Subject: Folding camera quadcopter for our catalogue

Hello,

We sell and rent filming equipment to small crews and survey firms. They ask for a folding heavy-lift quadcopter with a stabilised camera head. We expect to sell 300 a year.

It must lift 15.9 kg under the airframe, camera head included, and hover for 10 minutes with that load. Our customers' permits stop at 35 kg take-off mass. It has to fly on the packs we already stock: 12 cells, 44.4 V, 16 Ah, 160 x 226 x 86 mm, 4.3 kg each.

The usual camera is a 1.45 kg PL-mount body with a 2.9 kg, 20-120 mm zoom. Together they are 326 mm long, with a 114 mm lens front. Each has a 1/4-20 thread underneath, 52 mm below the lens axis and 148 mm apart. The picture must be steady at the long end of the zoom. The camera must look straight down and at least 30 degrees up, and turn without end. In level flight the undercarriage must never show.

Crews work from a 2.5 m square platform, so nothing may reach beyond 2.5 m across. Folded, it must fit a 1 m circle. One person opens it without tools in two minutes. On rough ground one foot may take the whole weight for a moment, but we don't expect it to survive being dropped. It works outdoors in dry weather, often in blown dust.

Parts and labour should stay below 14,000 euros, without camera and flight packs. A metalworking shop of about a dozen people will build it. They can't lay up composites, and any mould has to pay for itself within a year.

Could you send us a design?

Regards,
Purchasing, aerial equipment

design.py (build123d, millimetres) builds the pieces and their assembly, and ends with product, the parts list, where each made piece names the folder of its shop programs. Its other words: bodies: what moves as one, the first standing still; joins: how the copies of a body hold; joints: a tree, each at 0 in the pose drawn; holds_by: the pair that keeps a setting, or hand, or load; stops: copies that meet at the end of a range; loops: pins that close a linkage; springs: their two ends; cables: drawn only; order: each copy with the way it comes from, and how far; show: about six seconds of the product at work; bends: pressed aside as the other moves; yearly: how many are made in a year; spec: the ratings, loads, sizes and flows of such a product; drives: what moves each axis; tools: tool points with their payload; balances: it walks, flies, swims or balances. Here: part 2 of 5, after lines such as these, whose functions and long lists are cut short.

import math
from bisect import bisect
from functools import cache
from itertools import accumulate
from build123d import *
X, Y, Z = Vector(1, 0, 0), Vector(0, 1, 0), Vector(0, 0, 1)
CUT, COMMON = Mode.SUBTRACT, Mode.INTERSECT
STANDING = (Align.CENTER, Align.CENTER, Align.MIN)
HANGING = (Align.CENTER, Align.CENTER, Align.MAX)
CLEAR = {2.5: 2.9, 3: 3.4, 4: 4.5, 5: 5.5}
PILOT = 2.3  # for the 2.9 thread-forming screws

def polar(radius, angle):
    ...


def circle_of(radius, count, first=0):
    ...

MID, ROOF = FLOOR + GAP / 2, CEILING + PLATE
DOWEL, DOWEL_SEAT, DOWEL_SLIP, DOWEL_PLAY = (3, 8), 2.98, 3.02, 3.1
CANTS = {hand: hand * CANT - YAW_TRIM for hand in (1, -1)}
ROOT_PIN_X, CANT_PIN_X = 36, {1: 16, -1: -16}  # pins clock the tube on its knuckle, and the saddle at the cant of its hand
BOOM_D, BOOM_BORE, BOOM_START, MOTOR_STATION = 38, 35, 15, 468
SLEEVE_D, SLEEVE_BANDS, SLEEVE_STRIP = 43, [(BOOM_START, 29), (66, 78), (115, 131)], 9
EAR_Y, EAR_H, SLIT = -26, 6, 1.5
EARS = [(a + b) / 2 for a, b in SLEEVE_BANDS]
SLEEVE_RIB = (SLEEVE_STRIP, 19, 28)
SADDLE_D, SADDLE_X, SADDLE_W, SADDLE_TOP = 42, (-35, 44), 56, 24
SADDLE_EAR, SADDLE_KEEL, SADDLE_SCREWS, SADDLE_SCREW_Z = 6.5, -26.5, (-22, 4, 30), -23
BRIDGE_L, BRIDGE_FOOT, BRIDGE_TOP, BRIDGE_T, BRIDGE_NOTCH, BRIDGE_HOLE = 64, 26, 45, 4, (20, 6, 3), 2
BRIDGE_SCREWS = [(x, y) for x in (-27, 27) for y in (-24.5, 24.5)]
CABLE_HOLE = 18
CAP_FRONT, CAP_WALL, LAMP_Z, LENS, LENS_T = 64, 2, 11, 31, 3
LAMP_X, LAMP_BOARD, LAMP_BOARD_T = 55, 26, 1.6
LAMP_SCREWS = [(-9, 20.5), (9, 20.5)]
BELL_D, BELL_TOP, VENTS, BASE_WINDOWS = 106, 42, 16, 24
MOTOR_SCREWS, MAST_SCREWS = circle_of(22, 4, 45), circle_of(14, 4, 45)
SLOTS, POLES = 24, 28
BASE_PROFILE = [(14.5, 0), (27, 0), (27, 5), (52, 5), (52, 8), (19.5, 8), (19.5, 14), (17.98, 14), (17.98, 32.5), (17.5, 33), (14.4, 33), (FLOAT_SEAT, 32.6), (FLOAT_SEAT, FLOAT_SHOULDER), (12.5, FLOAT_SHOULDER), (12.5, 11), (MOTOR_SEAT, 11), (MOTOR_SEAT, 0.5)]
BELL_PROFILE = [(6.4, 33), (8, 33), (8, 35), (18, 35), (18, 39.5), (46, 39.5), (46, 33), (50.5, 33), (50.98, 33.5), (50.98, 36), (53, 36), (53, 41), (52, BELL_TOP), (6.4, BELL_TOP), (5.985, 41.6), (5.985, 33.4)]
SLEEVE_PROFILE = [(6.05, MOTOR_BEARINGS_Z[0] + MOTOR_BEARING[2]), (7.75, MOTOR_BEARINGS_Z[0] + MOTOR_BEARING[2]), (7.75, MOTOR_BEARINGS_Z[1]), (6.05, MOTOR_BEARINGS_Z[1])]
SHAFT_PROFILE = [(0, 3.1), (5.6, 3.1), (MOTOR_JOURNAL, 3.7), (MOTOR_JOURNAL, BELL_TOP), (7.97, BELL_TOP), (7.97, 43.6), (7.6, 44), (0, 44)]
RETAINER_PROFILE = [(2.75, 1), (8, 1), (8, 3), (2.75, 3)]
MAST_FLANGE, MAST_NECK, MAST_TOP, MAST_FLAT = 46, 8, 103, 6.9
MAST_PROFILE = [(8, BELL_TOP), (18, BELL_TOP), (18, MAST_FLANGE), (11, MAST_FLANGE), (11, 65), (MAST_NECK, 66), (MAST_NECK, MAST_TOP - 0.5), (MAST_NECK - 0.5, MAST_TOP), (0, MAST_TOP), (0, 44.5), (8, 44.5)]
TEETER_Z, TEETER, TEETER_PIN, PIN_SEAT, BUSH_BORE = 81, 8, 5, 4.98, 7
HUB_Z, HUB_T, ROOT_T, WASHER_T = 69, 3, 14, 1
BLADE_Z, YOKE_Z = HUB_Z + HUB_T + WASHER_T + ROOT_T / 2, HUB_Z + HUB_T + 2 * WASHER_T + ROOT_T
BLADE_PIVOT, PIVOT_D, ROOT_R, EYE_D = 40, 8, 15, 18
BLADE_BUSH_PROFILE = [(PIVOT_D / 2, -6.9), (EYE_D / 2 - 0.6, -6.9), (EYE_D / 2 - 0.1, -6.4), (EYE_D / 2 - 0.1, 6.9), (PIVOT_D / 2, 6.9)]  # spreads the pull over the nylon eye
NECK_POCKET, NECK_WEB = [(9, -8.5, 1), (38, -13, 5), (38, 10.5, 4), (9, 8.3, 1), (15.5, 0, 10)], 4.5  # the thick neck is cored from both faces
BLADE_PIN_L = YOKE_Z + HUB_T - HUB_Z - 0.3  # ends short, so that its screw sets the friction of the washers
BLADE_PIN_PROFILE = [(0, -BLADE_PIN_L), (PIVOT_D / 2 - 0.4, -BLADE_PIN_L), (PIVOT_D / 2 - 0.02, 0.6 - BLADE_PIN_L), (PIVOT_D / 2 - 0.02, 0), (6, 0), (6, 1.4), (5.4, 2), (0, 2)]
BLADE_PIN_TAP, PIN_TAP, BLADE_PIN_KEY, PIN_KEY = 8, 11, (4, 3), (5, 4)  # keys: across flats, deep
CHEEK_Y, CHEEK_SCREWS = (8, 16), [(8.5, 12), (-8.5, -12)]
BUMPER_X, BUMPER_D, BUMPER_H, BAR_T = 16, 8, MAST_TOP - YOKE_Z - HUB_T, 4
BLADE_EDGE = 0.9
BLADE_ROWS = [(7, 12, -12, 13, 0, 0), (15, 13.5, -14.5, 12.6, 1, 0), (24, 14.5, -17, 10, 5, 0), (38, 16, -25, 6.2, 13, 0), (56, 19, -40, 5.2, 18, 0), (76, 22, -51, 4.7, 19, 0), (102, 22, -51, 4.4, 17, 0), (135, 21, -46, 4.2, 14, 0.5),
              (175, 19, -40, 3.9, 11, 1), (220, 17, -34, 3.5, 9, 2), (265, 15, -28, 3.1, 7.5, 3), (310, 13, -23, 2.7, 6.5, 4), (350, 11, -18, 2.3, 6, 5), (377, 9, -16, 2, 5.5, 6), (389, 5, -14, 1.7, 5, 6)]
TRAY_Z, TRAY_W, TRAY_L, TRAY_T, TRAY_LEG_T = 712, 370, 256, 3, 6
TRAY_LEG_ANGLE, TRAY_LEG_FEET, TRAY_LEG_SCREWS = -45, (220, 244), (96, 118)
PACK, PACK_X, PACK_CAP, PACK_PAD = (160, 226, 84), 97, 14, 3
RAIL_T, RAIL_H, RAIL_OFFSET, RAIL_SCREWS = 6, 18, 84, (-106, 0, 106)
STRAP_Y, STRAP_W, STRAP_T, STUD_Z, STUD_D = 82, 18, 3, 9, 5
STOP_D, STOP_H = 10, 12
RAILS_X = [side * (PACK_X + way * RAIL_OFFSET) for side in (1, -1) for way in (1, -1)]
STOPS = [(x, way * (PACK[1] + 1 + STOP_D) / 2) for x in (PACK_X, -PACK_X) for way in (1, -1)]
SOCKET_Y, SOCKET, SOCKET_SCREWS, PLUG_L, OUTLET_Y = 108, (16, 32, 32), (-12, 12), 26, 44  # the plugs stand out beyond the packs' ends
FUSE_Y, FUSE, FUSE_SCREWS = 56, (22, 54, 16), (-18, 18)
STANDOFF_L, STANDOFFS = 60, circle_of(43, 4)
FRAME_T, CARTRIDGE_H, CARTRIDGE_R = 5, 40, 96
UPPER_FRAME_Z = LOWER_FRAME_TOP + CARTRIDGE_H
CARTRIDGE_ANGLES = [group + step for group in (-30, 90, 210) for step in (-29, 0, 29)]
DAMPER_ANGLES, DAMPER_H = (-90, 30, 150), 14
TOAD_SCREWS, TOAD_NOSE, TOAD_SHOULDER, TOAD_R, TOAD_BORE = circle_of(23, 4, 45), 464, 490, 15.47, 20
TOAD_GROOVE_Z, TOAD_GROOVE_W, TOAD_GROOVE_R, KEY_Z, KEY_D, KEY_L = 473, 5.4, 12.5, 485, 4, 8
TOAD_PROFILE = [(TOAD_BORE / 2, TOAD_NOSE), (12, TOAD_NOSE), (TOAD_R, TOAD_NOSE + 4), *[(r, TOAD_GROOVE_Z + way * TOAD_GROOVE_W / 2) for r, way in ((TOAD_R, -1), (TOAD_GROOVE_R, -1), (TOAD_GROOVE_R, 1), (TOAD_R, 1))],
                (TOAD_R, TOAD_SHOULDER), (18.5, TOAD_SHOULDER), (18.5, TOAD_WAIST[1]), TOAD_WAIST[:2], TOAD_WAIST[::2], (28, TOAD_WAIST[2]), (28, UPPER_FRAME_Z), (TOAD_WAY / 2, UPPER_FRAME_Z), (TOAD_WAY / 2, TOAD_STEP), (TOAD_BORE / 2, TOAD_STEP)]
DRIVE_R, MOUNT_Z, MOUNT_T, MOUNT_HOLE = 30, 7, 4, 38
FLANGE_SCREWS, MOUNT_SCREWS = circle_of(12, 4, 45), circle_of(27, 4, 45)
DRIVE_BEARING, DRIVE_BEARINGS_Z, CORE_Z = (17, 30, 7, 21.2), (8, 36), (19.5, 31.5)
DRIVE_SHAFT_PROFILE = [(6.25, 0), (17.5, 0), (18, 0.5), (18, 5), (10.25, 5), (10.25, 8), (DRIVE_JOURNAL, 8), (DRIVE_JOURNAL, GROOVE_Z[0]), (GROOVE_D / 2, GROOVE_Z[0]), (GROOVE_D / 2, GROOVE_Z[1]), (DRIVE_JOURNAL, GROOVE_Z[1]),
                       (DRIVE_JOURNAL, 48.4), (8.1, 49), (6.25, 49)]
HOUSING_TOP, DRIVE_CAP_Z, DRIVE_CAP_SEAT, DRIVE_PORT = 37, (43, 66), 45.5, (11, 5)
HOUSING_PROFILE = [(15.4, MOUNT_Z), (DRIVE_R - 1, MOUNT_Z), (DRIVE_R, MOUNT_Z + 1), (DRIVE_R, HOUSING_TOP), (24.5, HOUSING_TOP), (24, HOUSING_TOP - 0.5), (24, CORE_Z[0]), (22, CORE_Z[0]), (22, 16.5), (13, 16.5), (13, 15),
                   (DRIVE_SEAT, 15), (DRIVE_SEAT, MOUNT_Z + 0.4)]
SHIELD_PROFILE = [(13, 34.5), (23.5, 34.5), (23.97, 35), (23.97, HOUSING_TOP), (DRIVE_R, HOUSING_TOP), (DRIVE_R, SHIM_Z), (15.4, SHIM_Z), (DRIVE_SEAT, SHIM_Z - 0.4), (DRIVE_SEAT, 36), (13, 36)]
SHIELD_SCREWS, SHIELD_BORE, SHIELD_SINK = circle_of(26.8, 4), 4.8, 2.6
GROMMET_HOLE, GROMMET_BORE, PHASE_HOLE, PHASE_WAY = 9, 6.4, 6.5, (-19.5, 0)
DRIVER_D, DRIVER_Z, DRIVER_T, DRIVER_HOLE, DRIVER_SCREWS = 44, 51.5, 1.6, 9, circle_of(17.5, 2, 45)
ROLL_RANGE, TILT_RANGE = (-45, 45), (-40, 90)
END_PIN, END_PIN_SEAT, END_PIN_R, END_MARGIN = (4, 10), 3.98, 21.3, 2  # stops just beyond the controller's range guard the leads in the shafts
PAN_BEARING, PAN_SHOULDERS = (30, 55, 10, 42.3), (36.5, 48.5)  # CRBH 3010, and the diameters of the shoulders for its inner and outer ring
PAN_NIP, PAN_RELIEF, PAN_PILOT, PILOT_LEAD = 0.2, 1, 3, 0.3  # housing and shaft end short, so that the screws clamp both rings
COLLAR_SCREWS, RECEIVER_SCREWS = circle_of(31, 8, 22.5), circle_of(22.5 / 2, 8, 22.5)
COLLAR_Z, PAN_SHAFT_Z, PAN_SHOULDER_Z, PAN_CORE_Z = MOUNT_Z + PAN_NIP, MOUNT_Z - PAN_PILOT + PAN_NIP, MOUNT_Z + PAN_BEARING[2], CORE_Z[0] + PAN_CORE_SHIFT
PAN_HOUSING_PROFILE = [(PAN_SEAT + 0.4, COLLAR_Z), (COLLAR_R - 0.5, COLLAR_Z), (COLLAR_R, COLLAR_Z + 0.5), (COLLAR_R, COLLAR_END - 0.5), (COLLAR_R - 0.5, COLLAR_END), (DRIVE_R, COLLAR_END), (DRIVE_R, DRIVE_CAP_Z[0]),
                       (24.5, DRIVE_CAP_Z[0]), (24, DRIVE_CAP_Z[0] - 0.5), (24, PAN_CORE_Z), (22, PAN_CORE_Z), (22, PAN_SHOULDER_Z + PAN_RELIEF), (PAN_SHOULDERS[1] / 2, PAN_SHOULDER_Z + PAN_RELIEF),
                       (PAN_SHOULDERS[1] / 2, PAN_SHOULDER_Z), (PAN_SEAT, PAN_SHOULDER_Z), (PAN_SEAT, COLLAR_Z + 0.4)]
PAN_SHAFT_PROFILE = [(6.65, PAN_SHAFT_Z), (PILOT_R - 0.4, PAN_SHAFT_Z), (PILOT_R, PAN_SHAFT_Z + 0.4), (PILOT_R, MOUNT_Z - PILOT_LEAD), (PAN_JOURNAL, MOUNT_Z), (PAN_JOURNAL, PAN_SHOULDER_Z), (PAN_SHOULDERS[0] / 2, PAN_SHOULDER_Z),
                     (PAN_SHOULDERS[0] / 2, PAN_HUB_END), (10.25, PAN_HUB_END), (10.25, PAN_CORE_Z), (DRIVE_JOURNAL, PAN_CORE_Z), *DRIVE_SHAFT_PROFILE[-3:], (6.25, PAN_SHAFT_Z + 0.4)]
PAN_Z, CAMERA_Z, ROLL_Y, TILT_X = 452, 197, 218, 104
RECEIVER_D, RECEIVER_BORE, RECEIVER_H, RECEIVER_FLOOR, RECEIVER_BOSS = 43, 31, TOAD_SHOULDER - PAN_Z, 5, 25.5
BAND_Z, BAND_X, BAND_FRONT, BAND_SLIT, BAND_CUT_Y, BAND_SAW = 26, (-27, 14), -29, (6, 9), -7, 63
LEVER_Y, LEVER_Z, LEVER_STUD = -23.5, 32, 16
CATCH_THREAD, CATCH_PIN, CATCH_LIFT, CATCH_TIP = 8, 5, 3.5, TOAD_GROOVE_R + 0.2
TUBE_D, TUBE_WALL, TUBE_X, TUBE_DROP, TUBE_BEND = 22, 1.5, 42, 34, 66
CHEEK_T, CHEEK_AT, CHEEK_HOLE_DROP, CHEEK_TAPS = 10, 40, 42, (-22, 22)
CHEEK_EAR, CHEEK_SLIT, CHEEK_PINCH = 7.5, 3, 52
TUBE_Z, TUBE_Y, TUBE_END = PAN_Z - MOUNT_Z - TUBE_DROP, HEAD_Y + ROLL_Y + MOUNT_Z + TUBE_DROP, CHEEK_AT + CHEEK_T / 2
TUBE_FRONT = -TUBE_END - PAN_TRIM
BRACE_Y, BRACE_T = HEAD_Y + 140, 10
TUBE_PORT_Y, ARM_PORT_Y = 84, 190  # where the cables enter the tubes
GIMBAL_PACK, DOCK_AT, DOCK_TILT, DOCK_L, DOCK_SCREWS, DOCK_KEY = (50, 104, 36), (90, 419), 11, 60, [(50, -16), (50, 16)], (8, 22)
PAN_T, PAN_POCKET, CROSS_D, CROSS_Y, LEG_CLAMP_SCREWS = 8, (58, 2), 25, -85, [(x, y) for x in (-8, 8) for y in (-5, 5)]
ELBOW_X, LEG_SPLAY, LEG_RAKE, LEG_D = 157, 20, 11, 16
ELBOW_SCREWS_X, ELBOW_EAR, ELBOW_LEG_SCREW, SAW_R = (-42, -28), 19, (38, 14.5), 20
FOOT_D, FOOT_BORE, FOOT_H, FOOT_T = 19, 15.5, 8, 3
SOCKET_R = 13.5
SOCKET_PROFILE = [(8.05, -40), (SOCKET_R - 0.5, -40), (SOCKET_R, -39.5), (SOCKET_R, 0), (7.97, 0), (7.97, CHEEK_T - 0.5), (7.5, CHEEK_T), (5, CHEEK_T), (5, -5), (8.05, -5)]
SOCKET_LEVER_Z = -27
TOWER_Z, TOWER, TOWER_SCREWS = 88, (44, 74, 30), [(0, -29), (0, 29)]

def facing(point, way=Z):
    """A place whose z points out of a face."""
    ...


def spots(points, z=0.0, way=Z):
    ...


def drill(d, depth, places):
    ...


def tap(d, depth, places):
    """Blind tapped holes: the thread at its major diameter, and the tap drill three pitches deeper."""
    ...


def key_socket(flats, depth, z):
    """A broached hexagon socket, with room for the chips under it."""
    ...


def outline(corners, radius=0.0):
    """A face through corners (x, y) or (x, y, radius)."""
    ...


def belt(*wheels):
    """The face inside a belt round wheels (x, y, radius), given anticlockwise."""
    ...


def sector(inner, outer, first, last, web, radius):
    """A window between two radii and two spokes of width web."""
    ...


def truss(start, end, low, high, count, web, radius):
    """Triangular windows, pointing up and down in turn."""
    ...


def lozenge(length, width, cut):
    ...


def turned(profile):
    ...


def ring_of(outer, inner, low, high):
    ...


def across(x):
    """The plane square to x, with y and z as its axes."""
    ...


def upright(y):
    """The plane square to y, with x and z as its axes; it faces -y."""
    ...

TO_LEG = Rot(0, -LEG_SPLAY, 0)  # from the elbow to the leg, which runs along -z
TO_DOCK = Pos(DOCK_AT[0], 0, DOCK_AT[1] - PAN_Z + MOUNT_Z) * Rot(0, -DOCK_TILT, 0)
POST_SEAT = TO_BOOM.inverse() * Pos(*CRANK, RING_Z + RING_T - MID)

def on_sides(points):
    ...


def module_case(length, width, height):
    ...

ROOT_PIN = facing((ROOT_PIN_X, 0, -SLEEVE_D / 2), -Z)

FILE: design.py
def make_boom():
    with BuildPart() as boom:
        with BuildSketch(across(BOOM_START)):
            Circle(BOOM_D / 2)
            Circle(BOOM_BORE / 2, mode=CUT)
        extrude(amount=MOTOR_STATION + SADDLE_X[1] - BOOM_START)
        drill(CABLE_HOLE + 3, 10, spots([(MOTOR_STATION, 0)], BOOM_D / 2))
        drill(DOWEL_PLAY, 8, [ROOT_PIN, *[Rot(CANTS[hand], 0, 0) * Pos(MOTOR_STATION + x, 0, SADDLE_TOP) for hand, x in CANT_PIN_X.items()]])
    return boom.part


def sleeve_section():
    with BuildSketch() as section:
        Circle(SLEEVE_D / 2)
        add(outline([(EAR_Y - 5, -EAR_H), (0, -EAR_H), (0, EAR_H), (EAR_Y - 5, EAR_H)]))
        add(outline([(SLEEVE_RIB[0], 0), (SLEEVE_RIB[1], 0), (SLEEVE_RIB[1], SLEEVE_RIB[2]), (SLEEVE_RIB[0], SLEEVE_RIB[2])]))
        Circle(BOOM_D / 2, mode=CUT)
    return section.sketch


def make_root_sleeve():
    start, end = SLEEVE_BANDS[0][0], SLEEVE_BANDS[-1][1]
    with BuildPart() as sleeve:
        extrude(across(start) * sleeve_section(), amount=end - start)
        with BuildSketch():
            ears = [p for a, b in SLEEVE_BANDS for p in ((a, -SLEEVE_STRIP, 5), (a, EAR_Y - 4.6, 5), (b, EAR_Y - 4.6, 5), (b, -SLEEVE_STRIP, 5))]
            backs = [p for a, b in SLEEVE_BANDS for p in ((a, SLEEVE_STRIP, 5), (a, 30), (b, 30), (b, SLEEVE_STRIP, 5))]
            add(outline(ears[1:-1] + backs[-2:0:-1]))
        extrude(amount=30, both=True, mode=COMMON)
        with BuildSketch(Plane.XY.offset(19.6)):
            add(outline([(start, SLEEVE_RIB[0]), (SLEEVE_BANDS[-1][0], SLEEVE_RIB[0], 5), (SLEEVE_BANDS[-1][0], 30), (start, 30)]))
        extrude(amount=10, mode=CUT)
        Box(2 * end, 40, SLIT, align=(Align.CENTER, Align.MAX, Align.CENTER), mode=CUT)
        with Locations(POST_SEAT):
            Box(30, 20, 6, align=STANDING, mode=CUT)
        drill(4, 17, [POST_SEAT])
        drill(DOWEL_PLAY, 8, [ROOT_PIN])
        drill(CLEAR[3], EAR_H, spots([(x, EAR_Y) for x in EARS], -EAR_H, -Z))
        drill(3, EAR_H, spots([(x, EAR_Y) for x in EARS], EAR_H))
    return sleeve.part


def saddle_section():
    with BuildSketch() as section:
        Circle(SADDLE_D / 2)
        add(outline([(-17, 0), (17, 0), (17, SADDLE_TOP - 4, 2), (SADDLE_W / 2, SADDLE_TOP - 4), (SADDLE_W / 2, SADDLE_TOP), (-SADDLE_W / 2, SADDLE_TOP), (-SADDLE_W / 2, SADDLE_TOP - 4), (-17, SADDLE_TOP - 4, 2)]))
        add(outline([(-SADDLE_EAR, 0), (-SADDLE_EAR, SADDLE_KEEL, 1), (SADDLE_EAR, SADDLE_KEEL, 1), (SADDLE_EAR, 0)]))
        Circle(BOOM_D / 2, mode=CUT)
    return section.sketch


def make_saddle():
    """A slit clamp, drawn shut by three screws in its keel."""
    with BuildPart() as saddle:
        extrude(across(SADDLE_X[0]) * saddle_section(), amount=SADDLE_X[1] - SADDLE_X[0])
        Box(4 * SADDLE_X[1], SLIT, SADDLE_D, align=HANGING, mode=CUT)
        drill(CLEAR[3], 4, spots(BRIDGE_SCREWS, SADDLE_TOP))
        drill(CABLE_HOLE, 10, spots([(0, 0)], SADDLE_TOP))
        drill(DOWEL_SEAT, 8, spots([(x, 0) for x in CANT_PIN_X.values()], SADDLE_TOP))
        with BuildSketch(Plane.XY.offset(SADDLE_KEEL)):
            with Locations(*[((a + b) / 2, 0) for a, b in zip(SADDLE_SCREWS, SADDLE_SCREWS[1:])]):
                RectangleRounded(17, 10, 3)
        extrude(amount=-SADDLE_KEEL - SADDLE_D / 2, mode=CUT)
        drill(CLEAR[3], SADDLE_EAR, [facing((x, -SADDLE_EAR, SADDLE_SCREW_Z), -Y) for x in SADDLE_SCREWS])
        drill(3, SADDLE_EAR, [facing((x, SADDLE_EAR, SADDLE_SCREW_Z), Y) for x in SADDLE_SCREWS])
        tap(2.5, 8, [facing((SADDLE_X[1], y, z), X) for y, z in LAMP_SCREWS])
    return saddle.part


def make_speed_controller():
    with BuildPart() as case:
        with BuildSketch(Plane.XY.offset(SADDLE_TOP)):
            add(outline([(-72, -24), (-40, -SADDLE_W / 2), (42, -SADDLE_W / 2), (42, SADDLE_W / 2), (-40, SADDLE_W / 2), (-72, 24)], 3))
        extrude(amount=BRIDGE_FOOT - SADDLE_TOP)
        with BuildSketch(Plane.XY.offset(BRIDGE_FOOT)):
            add(outline([(-68, -20.5), (41, -20.5), (41, 20.5), (-68, 20.5)], 3))
        extrude(amount=14.5)
        with Locations(*[(-54, way * y, SADDLE_TOP) for way in (1, -1) for y in (12, 15, 18, 21)]):
            Box(28, 1.5, 2, mode=CUT)  # between the cooling ribs
        with Locations((0, 0, BRIDGE_TOP - BRIDGE_T - 3)):
            Box(44, 50, 4, align=STANDING, mode=CUT)
        drill(CLEAR[3], 2, spots(BRIDGE_SCREWS, BRIDGE_FOOT))
    return case.part


def make_bridge():
    inner, under = 21, BRIDGE_TOP - BRIDGE_T
    with BuildPart() as bridge:
        with BuildSketch(across(-BRIDGE_L / 2)):
            add(outline([(-SADDLE_W / 2, BRIDGE_FOOT), (-inner, BRIDGE_FOOT), (-inner, under), (inner, under), (inner, BRIDGE_FOOT), (SADDLE_W / 2, BRIDGE_FOOT), (SADDLE_W / 2, BRIDGE_TOP), (-SADDLE_W / 2, BRIDGE_TOP)]))
        extrude(amount=BRIDGE_L)
        with Locations((-17, 0, BRIDGE_FOOT), (17, 0, BRIDGE_FOOT)):
            Box(8, SADDLE_W, 11, align=STANDING, mode=CUT)
        with BuildSketch(Plane.XY.offset(BRIDGE_TOP)):
            with Locations((0, -SADDLE_W / 2), (0, SADDLE_W / 2)):
                RectangleRounded(BRIDGE_NOTCH[0], 2 * BRIDGE_NOTCH[1], 3.2)
        extrude(amount=-BRIDGE_NOTCH[2], mode=CUT)
        drill(BRIDGE_HOLE, SADDLE_W / 2 - inner, [facing((0, way * SADDLE_W / 2, BRIDGE_FOOT + z), Y * way) for way in (1, -1) for z in (6, 12)])
        drill(22, BRIDGE_T, spots([(0, 0)], BRIDGE_TOP))
        drill(CLEAR[4], BRIDGE_T, spots(MOTOR_SCREWS, BRIDGE_TOP))
        tap(3, 8, spots(BRIDGE_SCREWS, BRIDGE_FOOT, -Z))
    return bridge.part


def cap_body(inset):
    """The tip cap's outside, or with an inset the room inside it."""
    back, front = SADDLE_X[1], CAP_FRONT - inset
    with BuildPart() as body:
        for x, less in ((back, inset), (front, inset + 1.5)):
            with BuildSketch(across(x)):
                add(outline([(-22.5 + less, -22.5 + less, 21.5 - less), (22.5 - less, -22.5 + less, 21.5 - less), (25 - less, 25, 6), (22 - less, 42 - less, 5 - less), (-22 + less, 42 - less, 5 - less), (-25 + less, 25, 6)]))
        loft(ruled=True)
        with BuildSketch(upright(30)):
            add(outline([(back - 1, -30), (back + 3.5 - 1.2 * inset, -30), (front, -6 + inset / 4), (front + 1, -5), (front + 1, 28), (front, 29 - inset / 4), (front - 10, 50), (back - 1, 50)]))
        extrude(amount=60, mode=COMMON)
    return body.part


def cap_pocket():
    """The lamp's room and the lens's rebate, open to the front."""
    with BuildPart() as pocket:
        with BuildSketch(across(CAP_FRONT - 2)):
            with Locations((0, LAMP_Z)):
                RectangleRounded(LAMP_BOARD + 2, LAMP_BOARD + 2, 4)
        extrude(amount=LAMP_X - CAP_FRONT + 2, taper=1.5)
        with BuildSketch(across(CAP_FRONT - 2)):
            with Locations((0, LAMP_Z)):
                RectangleRounded(LENS + 0.4, LENS + 0.4, 6)
        extrude(amount=3)
    return pocket.part


def make_tip_cap():
    back = SADDLE_X[1]
    with BuildPart() as cap:
        add(cap_body(0))
        add(cap_body(CAP_WALL), mode=CUT)
        with BuildSketch(across(CAP_FRONT - 1)):
            with Locations((0, LAMP_Z)):
                RectangleRounded(LENS + 2, LENS + 2, 6.5)
        extrude(amount=LAMP_X - CAP_WALL - CAP_FRONT + 1, taper=2)
        with Locations(*[facing((back, y, z), X) for y, z in LAMP_SCREWS]):
            Cone(2.9, 3.2, LAMP_X - back - 1, align=STANDING)
        with BuildSketch(across(CAP_FRONT - 7)):
            with Locations((0, -12.5)):
                SlotOverall(13, 7)
        extrude(amount=5.5, taper=3)
        add(cap_pocket(), mode=CUT)
        with Locations(*[facing((back, y, z), X) for y, z in LAMP_SCREWS]):
            Cone(CLEAR[2.5] / 2 + 0.1, CLEAR[2.5] / 2 - 0.05, LAMP_X - back, align=STANDING, mode=CUT)
        drill(8, 3, [facing((LAMP_X, 0, LAMP_Z - 6), X)])
    return cap.part


def make_lamp_lens():
    with BuildPart() as lens:
        with BuildSketch():
            RectangleRounded(LENS, LENS, 6)
        extrude(amount=LENS_T)
    return lens.part


LAMP_HOLES = [(y, z - LAMP_Z) for y, z in LAMP_SCREWS]


def make_lamp_board():
    with BuildPart() as board:
        with BuildSketch():
            RectangleRounded(LAMP_BOARD, LAMP_BOARD, 3.5)
        extrude(amount=LAMP_BOARD_T)
        drill(2.7, LAMP_BOARD_T, spots(LAMP_HOLES, LAMP_BOARD_T))
    return board.part


# Lift motor

def make_motor_base():
    with BuildPart() as base:
        add(turned(BASE_PROFILE))
        with BuildSketch(Plane.XY.offset(5)):
            with PolarLocations(0, BASE_WINDOWS):
                add(sector(39, 49.5, -180 / BASE_WINDOWS, 180 / BASE_WINDOWS, 2.4, 2.1))
            with PolarLocations(0, 6):
                add(sector(30, 35.5, -30, 30, 8, 2.1))
        extrude(amount=3, mode=CUT)
        drill(4, 8, spots(MOTOR_SCREWS, 8))
    return base.part

def make_stator():
    """Laminated core with a coil on each tooth"""
    with BuildPart() as stator:
        add(ring_of(64, 36, 14, 28))
        with PolarLocations(39.5, SLOTS):
            with Locations((0, 0, 21)):
                Box(17, 5, 14)
                Box(13, 7.6, 21)
    return stator.part


def make_magnet_ring():
    with BuildPart() as ring:
        add(ring_of(BELL_D, BELL_D - 4, 9, 36))
        add(ring_of(BELL_D + 1, BELL_D - 0.8, 12, 12.8), mode=CUT)
        with PolarLocations(50, POLES):
            with Locations((0, 0, 21)):
                Box(2.8, 9, 16)
    return ring.part


def make_bell():
    with BuildPart() as bell:
        add(turned(BELL_PROFILE))
        with BuildSketch(Plane.XY.offset(33)):
            with PolarLocations(0, VENTS):
                add(sector(42, 57, 0, 360 / VENTS, 4, 1))
        extrude(amount=6.5, mode=CUT)
        drill(3, 7, spots(MAST_SCREWS, BELL_TOP))
    return bell.part


def make_motor_shaft():
    with BuildPart() as shaft:
        add(turned(SHAFT_PROFILE))
        tap(5, 10, spots([(0, 0)], SHAFT_PROFILE[0][1], -Z))
    return shaft.part


def make_bearing_sleeve():
    """Between the inner rings, so that the retainer's screw doesn't load the balls."""
    return turned(SLEEVE_PROFILE)


def make_retainer():
    return turned(RETAINER_PROFILE)


# Hub and blades

def make_mast():
    with BuildPart() as mast:
        add(turned(MAST_PROFILE))
        with BuildSketch(upright(12)):
            add(belt((0, 52, 3.5), (0, 60, 2.5)))
            with Locations((-24, 56.5), (24, 56.5)):
                Circle(15.5)
            with Locations((0, 56)):
                Rectangle(26, 18, mode=COMMON)
        extrude(amount=24, mode=CUT)
        with Locations(*[(0, way * (MAST_FLAT + 2), (HUB_Z + HUB_T + MAST_TOP) / 2 + 1) for way in (1, -1)]):
            Box(20, 4, MAST_TOP - HUB_Z - HUB_T, mode=CUT)
        drill(PIN_SEAT, 20, [facing((0, 10, TEETER_Z), Y)])
        drill(CLEAR[3], 4, spots(MAST_SCREWS, MAST_FLANGE))
        tap(4, 8, spots([(0, 0)], MAST_TOP))
    return mast.part


def hub_outline(opening):
    with BuildSketch() as plate:
        add(belt((BLADE_PIVOT, 0, ROOT_R - 1), (0, 8, 12), (-BLADE_PIVOT, 0, ROOT_R - 1), (0, -8, 12)))
        RectangleRounded(2 * opening, 2 * CHEEK_Y[0] + 0.4, 3, mode=CUT)
        with PolarLocations(0, 2):
            add(outline([(21.5, -11), (31, -9), (28, 0, 8), (31, 9), (21.5, 11)], 2.1), mode=CUT)
    return plate.sketch


def make_hub_plate():
    """The ends of its opening meet the mast at full teeter."""
    tilt = math.radians(TEETER)
    with BuildPart() as plate:
        extrude(hub_outline(MAST_NECK / math.cos(tilt) + (TEETER_Z - HUB_Z) * math.tan(tilt)), amount=HUB_T)
        drill(PIVOT_D, HUB_T, spots(circle_of(BLADE_PIVOT, 2), HUB_T))
        drill(CLEAR[3], HUB_T, spots(CHEEK_SCREWS, HUB_T))
    return plate.part


def make_yoke():
    low, top = HUB_Z + HUB_T, YOKE_Z + HUB_T
    with BuildPart() as yoke:
        extrude(Plane.XY.offset(YOKE_Z) * hub_outline(10.5), amount=HUB_T)
        with BuildSketch(Plane.XY.offset(low)):
            with PolarLocations(0, 2):
                add(outline([(-13, CHEEK_Y[0] + 0.2), (13, CHEEK_Y[0] + 0.2), (13, CHEEK_Y[1]), (-13, CHEEK_Y[1])], 2))
        extrude(amount=YOKE_Z - low)
        with BuildSketch(Plane.XY.offset(top)):
            with PolarLocations(0, 2):
                add(outline([(-7, CHEEK_Y[0] + 2), (7, CHEEK_Y[0] + 2), (7, CHEEK_Y[1]), (-7, CHEEK_Y[1])], 2.5))
        extrude(amount=5)
        drill(PIVOT_D, HUB_T, spots(circle_of(BLADE_PIVOT, 2), top))
        tap(3, 8, spots(CHEEK_SCREWS, low, -Z))
        drill(BUSH_BORE, 2 * CHEEK_Y[1], [facing((0, CHEEK_Y[1], TEETER_Z), Y)])
    return yoke.part


def make_blade_pin():
    """Takes the blade's pull, 4.2 kN at 5100 rpm, into both plates."""
    with BuildPart() as pin:
        add(turned(BLADE_PIN_PROFILE))
        tap(4, BLADE_PIN_TAP, spots([(0, 0)], -BLADE_PIN_L, -Z))
        key_socket(*BLADE_PIN_KEY, BLADE_PIN_PROFILE[-1][1])
    return pin.part


def make_bumper_bar():
    with BuildPart() as bar:
        with BuildSketch():
            add(belt((BUMPER_X, 0, 5), (0, 1, 6.5), (-BUMPER_X, 0, 5), (0, -1, 6.5)))
        extrude(amount=BAR_T)
        drill(CLEAR[4], BAR_T, spots([(0, 0)], BAR_T))
    return bar.part


def blade_edges(row):
    """The middles of the leading and the trailing edge at one row."""
    x, lead, trail, _, angle, rise = row
    return [Vector(x, y, rise + y * math.tan(math.radians(angle))) for y in (lead, trail)]


def aerofoil(row):
    lead, trail = blade_edges(row)
    steps = (0, 0.04, 0.12, 0.28, 0.5, 0.75, 1)
    squareness = min(1, max(0.4, 0.1 * (row[1] - row[2]) / row[3]))  # the section fills out as it thickens toward the root
    fullness = [f ** squareness for f in (0, 0.42, 0.78, 1, 0.88, 0.52, 0)]
    camber = 0.03 * (lead - trail).length * min(row[4] / 5, 1)
    upper, lower = ([lead + (trail - lead) * t + Z * (4 * camber * t * (1 - t) + way * (BLADE_EDGE + (row[3] - BLADE_EDGE) * f) / 2) for t, f in zip(steps, fullness)] for way in (1, -1))
    skins = [Edge.make_spline(points, parameters=[t ** 0.75 for t in steps]) for points in (upper, lower)]
    return Wire([skins[0], Edge.make_line(upper[-1], lower[-1]), skins[1], Edge.make_line(lower[0], upper[0])])


@cache
def make_left_blade():
    """Turns anticlockwise seen from above"""
    with BuildPart(mode=Mode.PRIVATE) as pockets:
        with BuildSketch():
            add(outline(NECK_POCKET))
        extrude(amount=ROOT_T, both=True, taper=-3)
        with Locations(Pos(0, 0, 0.4) * Rot(BLADE_ROWS[2][4], 0, 0)):
            Box(100, 50, NECK_WEB, mode=CUT)
    with BuildPart() as blade:
        add(Solid.make_loft([aerofoil(row) for row in BLADE_ROWS]))
        drill(EYE_D + 4, ROOT_T, spots([(0, 0)], ROOT_T / 2))
        half = [(ROOT_R - 0.2, ROOT_T / 2), (EYE_D / 2 + 0.1, ROOT_T / 2)]
        add(turned([(ROOT_R, 0), *half, (EYE_D / 2, 0), *[(r, -z) for r, z in half[::-1]]]))
        add(pockets.part, mode=CUT)
    return blade.part


def make_blade_bush():
    return turned(BLADE_BUSH_PROFILE)


def make_right_blade():
    with BuildPart() as blade:
        add(make_left_blade())
        mirror(about=Plane.XZ, mode=Mode.REPLACE)
    return blade.part


# Battery tray

def make_tray_leg():
    high = TRAY_Z - ROOF
    with BuildPart() as leg:
        with BuildSketch(upright(TRAY_LEG_T / 2)):
            add(outline([(213, 0), (252, 0), (252, 7, 2), (198, high, 10), (88, high), (88, high - 10, 2), (190, high - 10, 10), (208, 14, 8)]))
            add(outline([(215, 11), (236, 11), (200, 32)], 2.5), mode=CUT)
        extrude(amount=TRAY_LEG_T)
        tap(3, 7, spots([(r, 0) for r in TRAY_LEG_FEET], 0, -Z))
        drill(3, 10, spots([(r, 0) for r in TRAY_LEG_SCREWS], high))
    return leg.part


SOCKET_HOLES = [(0, way * (SOCKET_Y + y)) for way in (1, -1) for y in SOCKET_SCREWS]
FUSE_HOLES = [(0, way * (FUSE_Y + y)) for way in (1, -1) for y in FUSE_SCREWS]
RAIL_HOLES = [(x, y) for x in RAILS_X for y in RAIL_SCREWS]


def make_tray():
    l = PACK[1] / 2
    with BuildPart() as tray:
        with BuildSketch():
            RectangleRounded(TRAY_W, 2 * l + 4, 5)
            with Locations((PACK_X, 0), (-PACK_X, 0)):
                RectangleRounded(26, TRAY_L, 8)
            with Locations((0, l), (0, -l)):
                RectangleRounded(90, 22, 8)
            for way in (1, -1):
                for x0, x1, y0, y1 in ((44, 104, 46, 102), (112, 172, 46, 102), (24, 80, -38, 38), (126, 172, -38, 38), (44, 104, -102, -46), (112, 172, -102, -46)):
                    add(outline([(way * x0, y0), (way * x1, y0), (way * x1, y1), (way * x0, y1)], 8), mode=CUT)
            SlotOverall(44, 16, rotation=90, mode=CUT)
            with Locations((0, SOCKET_Y), (0, -SOCKET_Y)):
                SlotOverall(17, 9, mode=CUT)  # for the sockets' leads
        extrude(amount=TRAY_T)
        drill(CLEAR[3], TRAY_T, spots(on_sides([polar(r, TRAY_LEG_ANGLE) for r in TRAY_LEG_SCREWS]) + RAIL_HOLES + STOPS + SOCKET_HOLES + FUSE_HOLES, TRAY_T))
    return tray.part


def make_tray_rail():
    half = PACK[1] / 2
    with BuildPart() as rail:
        with BuildSketch(across(-RAIL_T / 2)):
            add(outline([(-half, 0), (half, 0), (half, RAIL_H, 6), (-half, RAIL_H, 6)]))
            add(truss(2, STRAP_Y - 2, 3, RAIL_H - 3, 4, 3.5, 1.5) + truss(2 - STRAP_Y, -2, 3, RAIL_H - 3, 4, 3.5, 1.5), mode=CUT)
            add([outline([(way * (STRAP_Y + 6), 3), (way * (STRAP_Y + 19), 3), (way * (STRAP_Y + 19), RAIL_H - 3)], 1.5) for way in (1, -1)], mode=CUT)
        extrude(amount=RAIL_T)
        tap(3, 6, spots([(0, y) for y in RAIL_SCREWS], 0, -Z))
        drill(3, RAIL_T, [facing((RAIL_T / 2, y, STUD_Z), X) for y in (-STRAP_Y, STRAP_Y)])
    return rail.part


STOP_PROFILE = [(0, 0), (STOP_D / 2, 0), (STOP_D / 2, STOP_H - 1.5), (STOP_D / 2 - 1.5, STOP_H), (0, STOP_H)]


def make_pack_stop():
    with BuildPart() as stop:
        add(turned(STOP_PROFILE))
        tap(3, 8, spots([(0, 0)], 0, -Z))
    return stop.part


def make_pack_pad():
    with BuildPart() as pad:
        with BuildSketch():
            RectangleRounded(110, 10, 3)
        extrude(amount=PACK_PAD)
    return pad.part


def make_flight_pack():
    w, l, h = PACK[0] / 2, PACK[1] / 2, PACK[2]
    with BuildPart() as pack:
        with BuildSketch(upright(l - 1)):
            add(outline([(1 - w, 0), (w - 1, 0), (w - 1, h, 4), (1 - w, h, 4)]))
            with Locations(*[(way * w, z) for way in (1, -1) for z in (22, 27, 64, 69, 74)]):
                Rectangle(5, 2, mode=CUT)
        extrude(amount=2 * l - 2)
        with BuildSketch(upright(l), upright(PACK_CAP - l)):
            add(outline([(-w, 0), (w, 0), (w, h - 2), (w - 4, h + 2), (w - 24, h + 2), (w - 27, h), (27 - w, h), (24 - w, h + 2), (4 - w, h + 2), (-w, h - 2)]))
        extrude(amount=PACK_CAP)
        with Locations((-w - 9, OUTLET_Y, 28)):
            Box(22, 12, 18)  # outlet of the leads
    return pack.part


def make_strap():
    """A quarter longer as fitted than it is free, it holds the pack down with 65 N. The inner end stays on its stud."""
    rail, w, h, t = RAIL_OFFSET + RAIL_T / 2, PACK[0] / 2, PACK[2] + PACK_PAD - 0.3, STRAP_T
    inner = [(-rail, 1), (-rail, RAIL_H + 1, 6), (1 - w, h, 3.5), (w - 1, h, 3.5), (rail, RAIL_H + 1, 6), (rail, 3), (rail + 2, 0), (rail + 2, -16)]
    outer = [(rail + 2 + t, -16), (rail + 2 + t, 0.5), (rail + t, 3.5), (rail + t, RAIL_H + 1, 6 + t), (w - 1.2 + t, h + t, 3.5 + t), (1.2 - w - t, h + t, 3.5 + t), (-rail - t, RAIL_H + 1, 6 + t), (-rail - t, 1)]
    with BuildPart() as strap:
        with BuildSketch(upright(STRAP_W / 2)):
            add(outline(inner + outer))
        extrude(amount=STRAP_W)
        drill(STUD_D, t, [facing((way * (rail + t), 0, STUD_Z), X * way) for way in (1, -1)])
        drill(STUD_D, 9, [facing((rail + t, 0, z), X) for z in (24, 36)])
    return strap.part


def make_strap_stud():
    """The underside of its head is at the origin."""
    return turned([(0, -STRAP_T - 5), (1.5, -STRAP_T - 5), (1.5, -STRAP_T), (STUD_D / 2, -STRAP_T), (STUD_D / 2, 0), (4.5, 0), (4.5, 1), (3, 2.2), (0, 2.2)])


def make_main_fuse():
    """Hangs under the tray"""
    with BuildPart() as holder:
        add(module_case(*FUSE))
        drill(3, 6, spots([(0, y) for y in FUSE_SCREWS], 0, -Z))
    return holder.part


def pack_nose(play):
    """The keyed nose of a pack's plug."""
    return outline([(-6 - play, 8 - play), (6 + play, 8 - play), (6 + play, 26 + play), (2 + play, 30 + play), (-6 - play, 30 + play)])


def make_pack_socket():
    with BuildPart() as socket:
        Box(*SOCKET, align=STANDING)
        extrude(upright(SOCKET[1] / 2) * pack_nose(0), amount=10, mode=CUT)
        drill(3, 6, spots([(0, y) for y in SOCKET_SCREWS], 0, -Z))
    return socket.part


def make_pack_plug():
    with BuildPart() as plug:
        with Locations((0, (SOCKET[1] + PLUG_L) / 2, 2)):
            Box(SOCKET[0], PLUG_L, SOCKET[2] - 2, align=STANDING)
        with Locations(*[(way * SOCKET[0] / 2, SOCKET[1] / 2 + y, 17) for way in (1, -1) for y in (10, 15, 20)]):
            Box(2, 2, 22, mode=CUT)  # grip
        extrude(upright(SOCKET[1] / 2) * pack_nose(0.02), amount=10)
    return plug.part


# Isolator

def isolator_frame(hub):
    stations = sorted(a % 360 for a in [*CARTRIDGE_ANGLES, *DAMPER_ANGLES])
    with BuildSketch() as frame:
        Circle(CARTRIDGE_R + 4)
        with Locations(*[polar(CARTRIDGE_R + 2, a) for a in stations]):
            Circle(8)
        for a, b in zip(stations, stations[1:] + [stations[0] + 360]):
            add([sector(hub, 72, a, b, 6, 2.5), sector(77, CARTRIDGE_R - 5, a, b, 6, 2.5)], mode=CUT)
        with Locations(*[polar(CARTRIDGE_R, a) for a in stations]):
            Circle(CLEAR[3] / 2 + 0.1, mode=CUT)
    return frame.sketch


def make_lower_frame():
    with BuildPart() as frame:
        extrude(isolator_frame(52), amount=FRAME_T)
        drill(62, FRAME_T, spots([(0, 0)], FRAME_T))
        drill(CLEAR[4], FRAME_T, spots(STANDOFFS, FRAME_T))
    return frame.part


def make_upper_frame():
    with BuildPart() as frame:
        extrude(isolator_frame(58), amount=FRAME_T)
        drill(20, FRAME_T, spots(STANDOFFS, FRAME_T))
        drill(LEG_D, FRAME_T, spots([(0, 0)], FRAME_T))
        drill(CLEAR[4], FRAME_T, spots(TOAD_SCREWS, FRAME_T))
    return frame.part


def make_cartridge():
    with BuildPart() as cartridge:
        with BuildSketch(across(-6)):
            with Locations((0, CARTRIDGE_H / 2)):
                Circle(18)
                Circle(11, mode=CUT)
        extrude(amount=12)
        with Locations((0, 0, 4), (0, 0, CARTRIDGE_H - 4)):
            Cylinder(5, 8)
        drill(3, 7, [facing((0, 0, CARTRIDGE_H)), facing((0, 0, 0), -Z)])
    return cartridge.part


def make_damper():
    with BuildPart() as damper:
        Cylinder(9, DAMPER_H, align=STANDING)
        Cylinder(1.5, DAMPER_H + 6, align=STANDING)
        drill(3, 7, [facing((0, 0, 0), -Z)])
    return damper.part


DAMPER_POST_PROFILE = [(0, 0), (3.6, 0), (4, 0.4), (4, CARTRIDGE_H - DAMPER_H - 0.4), (3.6, CARTRIDGE_H - DAMPER_H), (0, CARTRIDGE_H - DAMPER_H)]


def make_damper_post():
    with BuildPart() as post:
        add(turned(DAMPER_POST_PROFILE))
        tap(3, 8, [facing((0, 0, CARTRIDGE_H - DAMPER_H)), facing((0, 0, 0), -Z)])
    return post.part


KEYWAY_FLOOR, CATCH_SEAT = RECEIVER_D / 2 - KEY_L - 0.3, facing((0, RECEIVER_BOSS, TOAD_GROOVE_Z - PAN_Z), Y)


def make_toad():
    """The male half of the quick release: a tapered nose, a groove for the safety catch, and a keyway."""
    with BuildPart() as toad:
        add(turned(TOAD_PROFILE))
        with BuildSketch(across(-KEYWAY_FLOOR)):
            add(belt((0, KEY_Z + 1, KEY_D / 2 + 0.05), (0, TOAD_NOSE - 3, KEY_D / 2 + 0.05)))
        extrude(amount=-5, mode=CUT)
        drill(4, 6, spots(TOAD_SCREWS, UPPER_FRAME_Z))
    return toad.part


def make_receiver():
    """Its slit band clamps the toad; a key takes the pan torque, and a sprung catch holds the gimbal even when the band is open. Its spigot centres on the pan shaft and clamps the bearing's inner ring."""
    with BuildPart() as receiver:
        with BuildSketch():
            add(belt((0, 0, RECEIVER_D / 2), (7, RECEIVER_BOSS - 3, 3), (-7, RECEIVER_BOSS - 3, 3)))
        extrude(amount=RECEIVER_H)
        with BuildSketch(Plane.XY.offset(BAND_Z)):
            add(outline([(BAND_X[0], BAND_FRONT, 3), (BAND_X[1], BAND_FRONT, 1), (BAND_X[1], -10), (-15, -10), (-15, -21, 2), (BAND_X[0], -21, 3)]))
        extrude(amount=RECEIVER_H - BAND_Z)
        fillet([e for e in receiver.edges().filter_by(Axis.Z) if min(abs(e.center().X - x) for x in (-15, BAND_X[1])) < 0.01 and e.center().Y > -18], 1.6)
        Cylinder(PAN_SHOULDERS[0] / 2, MOUNT_Z, align=HANGING)
        drill(PAN_BEARING[0], PAN_PILOT, spots([(0, 0)], -MOUNT_Z, -Z))
        with Locations((0, 0, -MOUNT_Z)):
            Cone(PAN_BEARING[0] / 2 + PILOT_LEAD, PAN_BEARING[0] / 2, PILOT_LEAD, align=STANDING, mode=CUT)
        drill(RECEIVER_BORE, RECEIVER_H - RECEIVER_FLOOR, spots([(0, 0)], RECEIVER_H))
        with Locations((0, 0, RECEIVER_H)):
            Cone(RECEIVER_BORE / 2, RECEIVER_BORE / 2 + 1, 1, align=HANGING, mode=CUT)
        with Locations((sum(BAND_SLIT) / 2, -10, BAND_Z)):
            Box(BAND_SLIT[1] - BAND_SLIT[0], 30, RECEIVER_H, align=(Align.CENTER, Align.MAX, Align.MIN), mode=CUT)
        with Locations((0, BAND_CUT_Y, BAND_Z)):
            Box(RECEIVER_D + 20, 30, SLIT, align=(Align.CENTER, Align.MAX, Align.MAX), mode=CUT)
        drill(12.5, RECEIVER_FLOOR + MOUNT_Z, spots([(0, 0)], RECEIVER_FLOOR))
        drill(CLEAR[4], RECEIVER_FLOOR + MOUNT_Z, spots(RECEIVER_SCREWS, RECEIVER_FLOOR))
        drill(CLEAR[5], BAND_X[1] - BAND_SLIT[1], [facing((BAND_X[1], LEVER_Y, LEVER_Z), X)])
        tap(5, 10, [facing((BAND_SLIT[0], LEVER_Y, LEVER_Z), X)])
        drill(END_PIN_SEAT, KEY_L, [facing((-RECEIVER_D / 2, 0, KEY_Z - PAN_Z), -X)])
        drill(CATCH_THREAD, 12, [CATCH_SEAT])
    return receiver.part


def make_catch_body():
    """z out of the receiver, from its boss"""
    return turned([(CATCH_PIN / 2 + 0.03, -9.5), (CATCH_THREAD / 2, -9.5), (CATCH_THREAD / 2, 0), (6, 0), (6, 5), (CATCH_PIN / 2 + 0.03, 5)])


def make_catch_pin():
    """With its knob. The toad's nose pushes it back, and it springs into the groove"""
    tip, r = CATCH_TIP - RECEIVER_BOSS, CATCH_PIN / 2
    return turned([(0, tip), (r - 0.8, tip), (r, tip + 0.8), (r, 5), (4, 5), (4, 9), (7.5, 11), (7.5, 13), (6, 14), (0, 14)])


def make_gimbal_socket():
    """In the floor of the quick release"""
    return turned([(0, 0), (6.2, 0), (6.2, RECEIVER_FLOOR), (7.5, RECEIVER_FLOOR), (7.5, TOAD_NOSE - PAN_Z - 1), (6.5, TOAD_NOSE - PAN_Z - 1), (5.2, 9), (5.2, 6), (0, 6)])


def make_gimbal_plug():
    """Fixed in the toad's nose: it mates as the quick release goes home"""
    nose, r = TOAD_NOSE - PAN_Z, TOAD_BORE / 2 - 0.05
    return turned([(0, 6), (4, 6), (5, 7), (5, nose), (r, nose), (r, nose + 10), (3, nose + 10), (3, nose + 16), (0, nose + 16)])


def make_clamp_lever():
    """Its tip is at the origin."""
    with BuildPart() as lever:
        Cylinder(2.5, LEVER_STUD, align=STANDING)
        with Locations((0, 0, LEVER_STUD)):
            Cone(5, 6, 10, align=STANDING)
        with BuildSketch(upright(3)):
            with Locations((0, LEVER_STUD)):
                add(outline([(0, 3), (24, 9, 1), (24, 13, 1), (0, 9)]))
        extrude(amount=6)
    return lever.part


# Gimbal drive

def make_drive_housing():
    with BuildPart() as housing:
        add(turned(HOUSING_PROFILE))
        tap(3, 7, spots(MOUNT_SCREWS, MOUNT_Z, -Z) + spots(MOUNT_SCREWS, HOUSING_TOP))
        tap(2.5, 7.5, spots(SHIELD_SCREWS, HOUSING_TOP))
    return housing.part


def make_end_shield():
    with BuildPart() as shield:
        add(turned(SHIELD_PROFILE))
        drill(CLEAR[3], 6, spots(MOUNT_SCREWS, DRIVE_CAP_Z[0]))
        drill(CLEAR[2.5], 6, spots(SHIELD_SCREWS, DRIVE_CAP_Z[0]))
        drill(SHIELD_BORE, SHIELD_SINK, spots(SHIELD_SCREWS, DRIVE_CAP_Z[0]))
        drill(PHASE_HOLE, 9, spots([PHASE_WAY], DRIVE_CAP_Z[0]))
    return shield.part


def make_drive_shaft():
    with BuildPart() as shaft:
        add(turned(DRIVE_SHAFT_PROFILE))
        drill(3, 5, spots(FLANGE_SCREWS, 5))
    return shaft.part


def make_pan_housing():
    with BuildPart() as housing:
        add(turned(PAN_HOUSING_PROFILE))
        tap(3, 7, spots(COLLAR_SCREWS, COLLAR_Z, -Z) + spots(MOUNT_SCREWS, DRIVE_CAP_Z[0]))
    return housing.part


def make_pan_shaft():
    with BuildPart() as shaft:
        add(turned(PAN_SHAFT_PROFILE))
        tap(4, 8.5, spots(RECEIVER_SCREWS, PAN_SHAFT_Z, -Z))
    return shaft.part


def make_drive_stator():
    with BuildPart() as stator:
        add(ring_of(47.96, 43, *CORE_Z))
        with PolarLocations(18.5, 12):
            with Locations((0, 0, sum(CORE_Z) / 2)):
                Box(8, 3, 12)
                Box(5.6, 6.5, 15)
    return stator.part


def drive_cap_skin(inset):
    low, top = DRIVE_CAP_Z
    return turned([(0, low), (DRIVE_R - inset, low), (DRIVE_R - 0.25 - inset, low + 13 - 0.4 * inset), (24 - 0.4 * inset, low + 19 - inset), (17 - 0.8 * inset, low + 19 - inset), (16 - 0.8 * inset, top - inset), (0, top - inset)])


def drive_cap_room():
    """The inside of the cap, round the screws' recesses, with its two cable ports."""
    low, (wide, high) = DRIVE_CAP_Z[0], DRIVE_PORT
    with BuildPart() as room:
        add(drive_cap_skin(2))
        with BuildSketch(Plane.XY.offset(low)):
            with PolarLocations(DRIVE_R + 1, 4, 45):
                SlotOverall(16.8, 9.2)
        extrude(amount=20, taper=-1, mode=CUT)
        with BuildSketch(upright(DRIVE_R + 1)):
            add(outline([(-wide / 2 - 0.3, low), (wide / 2 + 0.3, low), (wide / 2, low + high), (-wide / 2, low + high)]))
        extrude(amount=2 * DRIVE_R + 2)
        add(drive_cap_skin(0), mode=COMMON)
    return room.part

def make_drive_cap():
    board = DRIVER_Z + DRIVER_T
    with BuildPart() as cap:
        add(drive_cap_skin(0))
        add(drive_cap_room(), mode=CUT)
        with BuildSketch(Plane.XY.offset(DRIVE_CAP_SEAT)):
            with PolarLocations(DRIVE_R + 1, 4, 45):
                SlotOverall(14, 6.4)
        extrude(amount=20, taper=-1, mode=CUT)
        with Locations(*[(x, y, board) for x, y in DRIVER_SCREWS]):
            Cone(2.3, 2.5, DRIVE_CAP_Z[0] + 18 - board, align=STANDING)
        drill(1.7, 6.5, spots(DRIVER_SCREWS, board, -Z))
        drill(CLEAR[3], 3, spots(MOUNT_SCREWS, DRIVE_CAP_SEAT))
    return cap.part


def make_driver_board():
    with BuildPart() as board:
        Cylinder(DRIVER_D / 2, DRIVER_T, align=STANDING)
        drill(DRIVER_HOLE, DRIVER_T, spots([(0, 0)], DRIVER_T))
        drill(2.4, DRIVER_T, spots(DRIVER_SCREWS, DRIVER_T))
    return board.part


# Pan frame and legs

def end_stop_notch(travel):
    """Widens a drive's mounting hole for the stop pin, which meets its ends."""
    half = (travel[1] - travel[0]) / 2 + END_MARGIN
    return sector(MOUNT_HOLE / 2 - 5, END_PIN_R + END_PIN[0] / 2 + 0.4, -half, half, -END_PIN[0], 2.1)


def make_pan_plate():
    """Its tongue carries the front legs. It clamps the pan bearing's outer ring, and is relieved over the inner one and under the receiver."""
    with BuildPart() as plate:
        with BuildSketch():
            add(outline([(-56, 48), (-56, -48), (-28, -60, 10), (-18, CROSS_Y - 12), (18, CROSS_Y - 12), (28, -60, 10), (56, -48), (56, 48)], 5))
            with Locations((-38, 0), (38, 0)):
                SlotOverall(44, 10, rotation=90, mode=CUT)
        extrude(amount=PAN_T)
        drill(MOUNT_HOLE, PAN_T, spots([(0, 0)], PAN_T))
        drill(PAN_SHOULDERS[1], PAN_RELIEF, spots([(0, 0)], 0, -Z))
        drill(*PAN_POCKET, spots([(0, 0)], PAN_T))
        drill(CLEAR[3], PAN_T, spots(COLLAR_SCREWS + [(way * x, y) for way in (1, -1) for x, y in DOCK_SCREWS], PAN_T))
        drill(6.5, PAN_T - MOUNT_T, spots(COLLAR_SCREWS, PAN_T))
        drill(CLEAR[4], PAN_T, spots([(x, y) for x in CHEEK_TAPS for y in (-CHEEK_AT, CHEEK_AT)] + [(x, CROSS_Y + y) for x, y in LEG_CLAMP_SCREWS], PAN_T))
    return plate.part


def make_roll_plate():
    """y is up."""
    top = TOWER_Z + TOWER[1] / 2
    with BuildPart() as plate:
        with BuildSketch():
            add(outline([(-32, -48), (32, -48), (32, 48), (22, 56), (22, top - 8), (10, top), (-10, top), (-22, top - 8), (-22, 56), (-32, 48)], 4))
            add(end_stop_notch(ROLL_RANGE), mode=CUT)
        extrude(amount=MOUNT_T)
        drill(MOUNT_HOLE, MOUNT_T, spots([(0, 0)], MOUNT_T))
        drill(CLEAR[3], MOUNT_T, spots(MOUNT_SCREWS + [(x, TOWER_Z + y) for x, y in TOWER_SCREWS], MOUNT_T))
        drill(CLEAR[4], MOUNT_T, spots([(x, y) for x in CHEEK_TAPS for y in (-CHEEK_AT, CHEEK_AT)], MOUNT_T))
    return plate.part


CHEEK_PINCHES = [facing((way * (TUBE_X + CHEEK_EAR), -CHEEK_PINCH, 0), X * way) for way in (1, -1)]


def make_tube_cheek():
    """Hangs from its plate at y = 0, and clamps both tubes, which slide to balance the gimbal."""
    with BuildPart() as cheek:
        with BuildSketch(Plane.XY.offset(-CHEEK_T / 2)):
            add(belt((27, -3, 3), (-27, -3, 3), (-TUBE_X, -TUBE_DROP, 14), (0, -CHEEK_HOLE_DROP, 12), (TUBE_X, -TUBE_DROP, 14)))
            add(outline([(-15, -5), (15, -5), (15, -18), (25, -24), (25, -42), (12, -40), (9, -29), (-9, -29), (-12, -40), (-25, -42), (-25, -24), (-15, -18)], 3.2), mode=CUT)
            with Locations((-TUBE_X, -CHEEK_PINCH + 5), (TUBE_X, -CHEEK_PINCH + 5)):
                RectangleRounded(2 * CHEEK_EAR, 18, 1.5)
                Rectangle(CHEEK_SLIT, 20, mode=CUT)
        extrude(amount=CHEEK_T)
        drill(TUBE_D, CHEEK_T, spots([(-TUBE_X, -TUBE_DROP), (TUBE_X, -TUBE_DROP)], CHEEK_T / 2))
        drill(CLEAR[3], CHEEK_EAR, CHEEK_PINCHES)
        drill(3, CHEEK_EAR, [seat * Pos(0, 0, -CHEEK_EAR) for seat in CHEEK_PINCHES])
        drill(LEG_D, CHEEK_T, spots([(0, -CHEEK_HOLE_DROP)], CHEEK_T / 2))
        tap(4, 9, [facing((x, 0, 0), Y) for x in CHEEK_TAPS])
    return cheek.part


def make_tube_brace():
    with BuildPart() as brace:
        with BuildSketch():
            SlotCenterToCenter(2 * TUBE_X, TUBE_D + 6)
            SlotOverall(52, 18, mode=CUT)
        extrude(amount=BRACE_T)
        drill(TUBE_D + 0.1, BRACE_T, spots([(-TUBE_X, 0), (TUBE_X, 0)], BRACE_T))
    return brace.part


TUBE_PORTS = [facing((0, TUBE_PORT_Y, TUBE_Z - TUBE_D / 2), -Z), facing((0, TUBE_Y - TUBE_D / 2, CAMERA_Z + TOWER_Z), -Y)]


def make_pan_tube():
    with BuildPart() as tube:
        with BuildLine():
            FilletPolyline((0, TUBE_FRONT, TUBE_Z), (0, TUBE_Y, TUBE_Z), (0, TUBE_Y, CAMERA_Z - TUBE_END), radius=TUBE_BEND)
        with BuildSketch(Plane((0, TUBE_FRONT, TUBE_Z), z_dir=Y)):
            Circle(TUBE_D / 2)
            Circle(TUBE_D / 2 - TUBE_WALL, mode=CUT)
        sweep()
        drill(GROMMET_HOLE, 4, TUBE_PORTS)
    return tube.part


def dock_section():
    w, _, h = GIMBAL_PACK
    corner = lambda x, z: (TO_DOCK * Pos(x, 0, z)).position
    shelf = [(p.X, p.Z) for p in (corner(-w / 2 - 3.3, -3), corner(w / 2 + 2.3, -3), corner(w / 2 + 2.3, 4), corner(w / 2 + 0.3, 4), corner(w / 2 + 0.3, 0), corner(-w / 2 - 0.3, 0), corner(-w / 2 - 0.3, h - 6))]
    return outline([*shelf, (56.5, -4), (56.5, 0), (44, 0), (44, -10), (56, -14)])


def make_pack_dock():
    """Hangs under the pan plate, and carries a gimbal pack on its sloping shelf."""
    with BuildPart() as dock:
        extrude(upright(DOCK_L / 2) * dock_section(), amount=DOCK_L)
        tap(3, 7, spots(DOCK_SCREWS))
        drill(CLEAR[4], 3, [TO_DOCK])
        drill(DOWEL_SEAT, 3, [TO_DOCK * Pos(*DOCK_KEY)])
    return dock.part


def make_gimbal_pack():
    w, l, h = GIMBAL_PACK
    with BuildPart() as pack:
        Box(w, l, h, align=STANDING)
        chamfer(pack.edges().filter_by_position(Axis.Z, 1, h), 4)
        with Locations((w / 2, 14, h / 2 + 2)):
            Box(1.2, 26, 13, mode=CUT)  # charge gauge
        drill(4, 7, [facing((0, 0, 0), -Z)])
        drill(3.3, 6, [facing((*DOCK_KEY, 0), -Z)])  # its key lets it in one way round
    return pack.part


def make_leg_clamp():
    with BuildPart() as clamp:
        with Locations(facing((0, 0, 0), X)):
            Cylinder(CROSS_D / 2 + 2, 72)
        with BuildSketch(across(-13)):
            add(outline([(-15.5, -15.5, 15.5), (15.5, -15.5, 15.5), (15.5, 8), (10, TUBE_DROP), (-10, TUBE_DROP), (-15.5, 8)]))
        extrude(amount=26)
        drill(CROSS_D + 0.1, 72, [facing((36, 0, 0), X)])
        tap(4, 9, spots(LEG_CLAMP_SCREWS, TUBE_DROP))
    return clamp.part


def leg_point(along, inward):
    p = (TO_LEG * Pos(-inward, 0, -along)).position
    return p.X, p.Z


ELBOW_CUTS = [((-75, -30), (-36, -30)), (leg_point(70, 26), leg_point(42, 26))]  # paths of the slitting saw's middle
ELBOW_SEAT, ELBOW_LEG_SEAT, ELBOW_RELIEF = -14, 20, 3


def make_elbow():
    with BuildPart() as elbow:
        with BuildSketch(upright(15)):
            add(outline([(ELBOW_SEAT, 15), (6, 15, 8), leg_point(ELBOW_LEG_SEAT, -11), leg_point(ELBOW_LEG_SEAT, 20.5), (ELBOW_SEAT, -24)]))
        extrude(amount=30)
        with BuildSketch(upright(15), upright(ELBOW_RELIEF - 15)):
            add([outline(corners, 1.6) for corners in ([(-8, 11), (3, 11), (-8, -12)], [(6, 8), (12, -12), (-6, -18)])])
        extrude(amount=ELBOW_RELIEF, mode=CUT)
        with BuildSketch(across(ELBOW_SEAT)):
            Circle(CROSS_D / 2 + 2.2)
            add(outline([(-5.5, 0), (-5.5, -ELBOW_EAR - 4.5), (5.5, -ELBOW_EAR - 4.5), (5.5, 0)]))
        extrude(amount=-35)
        with BuildSketch(Plane(TO_LEG * Pos(0, 0, -ELBOW_LEG_SEAT))):
            Circle(LEG_D / 2 + 2.5)
            add(outline([(0, -5.5), (0, 5.5), (-ELBOW_LEG_SCREW[1] - 4.5, 5.5), (-ELBOW_LEG_SCREW[1] - 4.5, -5.5)]))
        extrude(amount=-26)
        with BuildSketch(upright(6)):
            add(outline([(ELBOW_SEAT - 36, -15), (ELBOW_SEAT, -15), (ELBOW_SEAT, -30), (ELBOW_SEAT - 36, -30)]))
            add([belt((x, -ELBOW_EAR, 4), (x, -12, 4)) for x in ELBOW_SCREWS_X], mode=CUT)
        extrude(amount=12, mode=CUT)
        drill(CROSS_D, 39, [facing((ELBOW_SEAT - 35, 0, 0), -X)])
        drill(LEG_D, 34, [TO_LEG * facing((0, 0, -ELBOW_LEG_SEAT - 26), -Z)])
        with BuildSketch(upright(SLIT / 2)):
            add([belt((*a, SAW_R), (*b, SAW_R)) for a, b in ELBOW_CUTS])
        extrude(amount=SLIT, mode=CUT)
        screws = [(x, -ELBOW_EAR) for x in ELBOW_SCREWS_X] + [leg_point(*ELBOW_LEG_SCREW)]
        drill(CLEAR[3], 5.5, [facing((x, -5.5, z), -Y) for x, z in screws])
        drill(3, 5.5, [facing((x, 5.5, z), Y) for x, z in screws])
    return elbow.part


def make_leg_socket():
    with BuildPart() as socket:
        add(turned(SOCKET_PROFILE))
        drill(5, 7, [facing((SOCKET_R, 0, SOCKET_LEVER_Z), X)])
    return socket.part


def make_foot():
    return turned([(0, -FOOT_T), (FOOT_D / 2 - 2, -FOOT_T), (FOOT_D / 2, 2 - FOOT_T), (FOOT_D / 2, FOOT_H - FOOT_T), (FOOT_BORE / 2, FOOT_H - FOOT_T), (FOOT_BORE / 2, 0), (0, 0)])


def make_control_case():
    w, l, h = TOWER
    with BuildPart() as case:
        with BuildSketch():
            add(outline(lozenge(w, l, 9), 2))
        extrude(amount=h)
        chamfer(case.edges().group_by(Axis.Z)[-1], 1.5)
        with BuildSketch():
            add(outline(lozenge(w - 4, l - 4, 8), 1))
        extrude(amount=h - 2, mode=CUT)
        with Locations(*TOWER_SCREWS):
            Cylinder(3.5, h - 1, align=STANDING)
        drill(PILOT, 11, spots(TOWER_SCREWS, 0, -Z))
        drill(6, 3, [facing((0, -18, h)), facing((-w / 2, 0, 13), -X), facing((w / 2, 0, 13), X)])
    return case.part
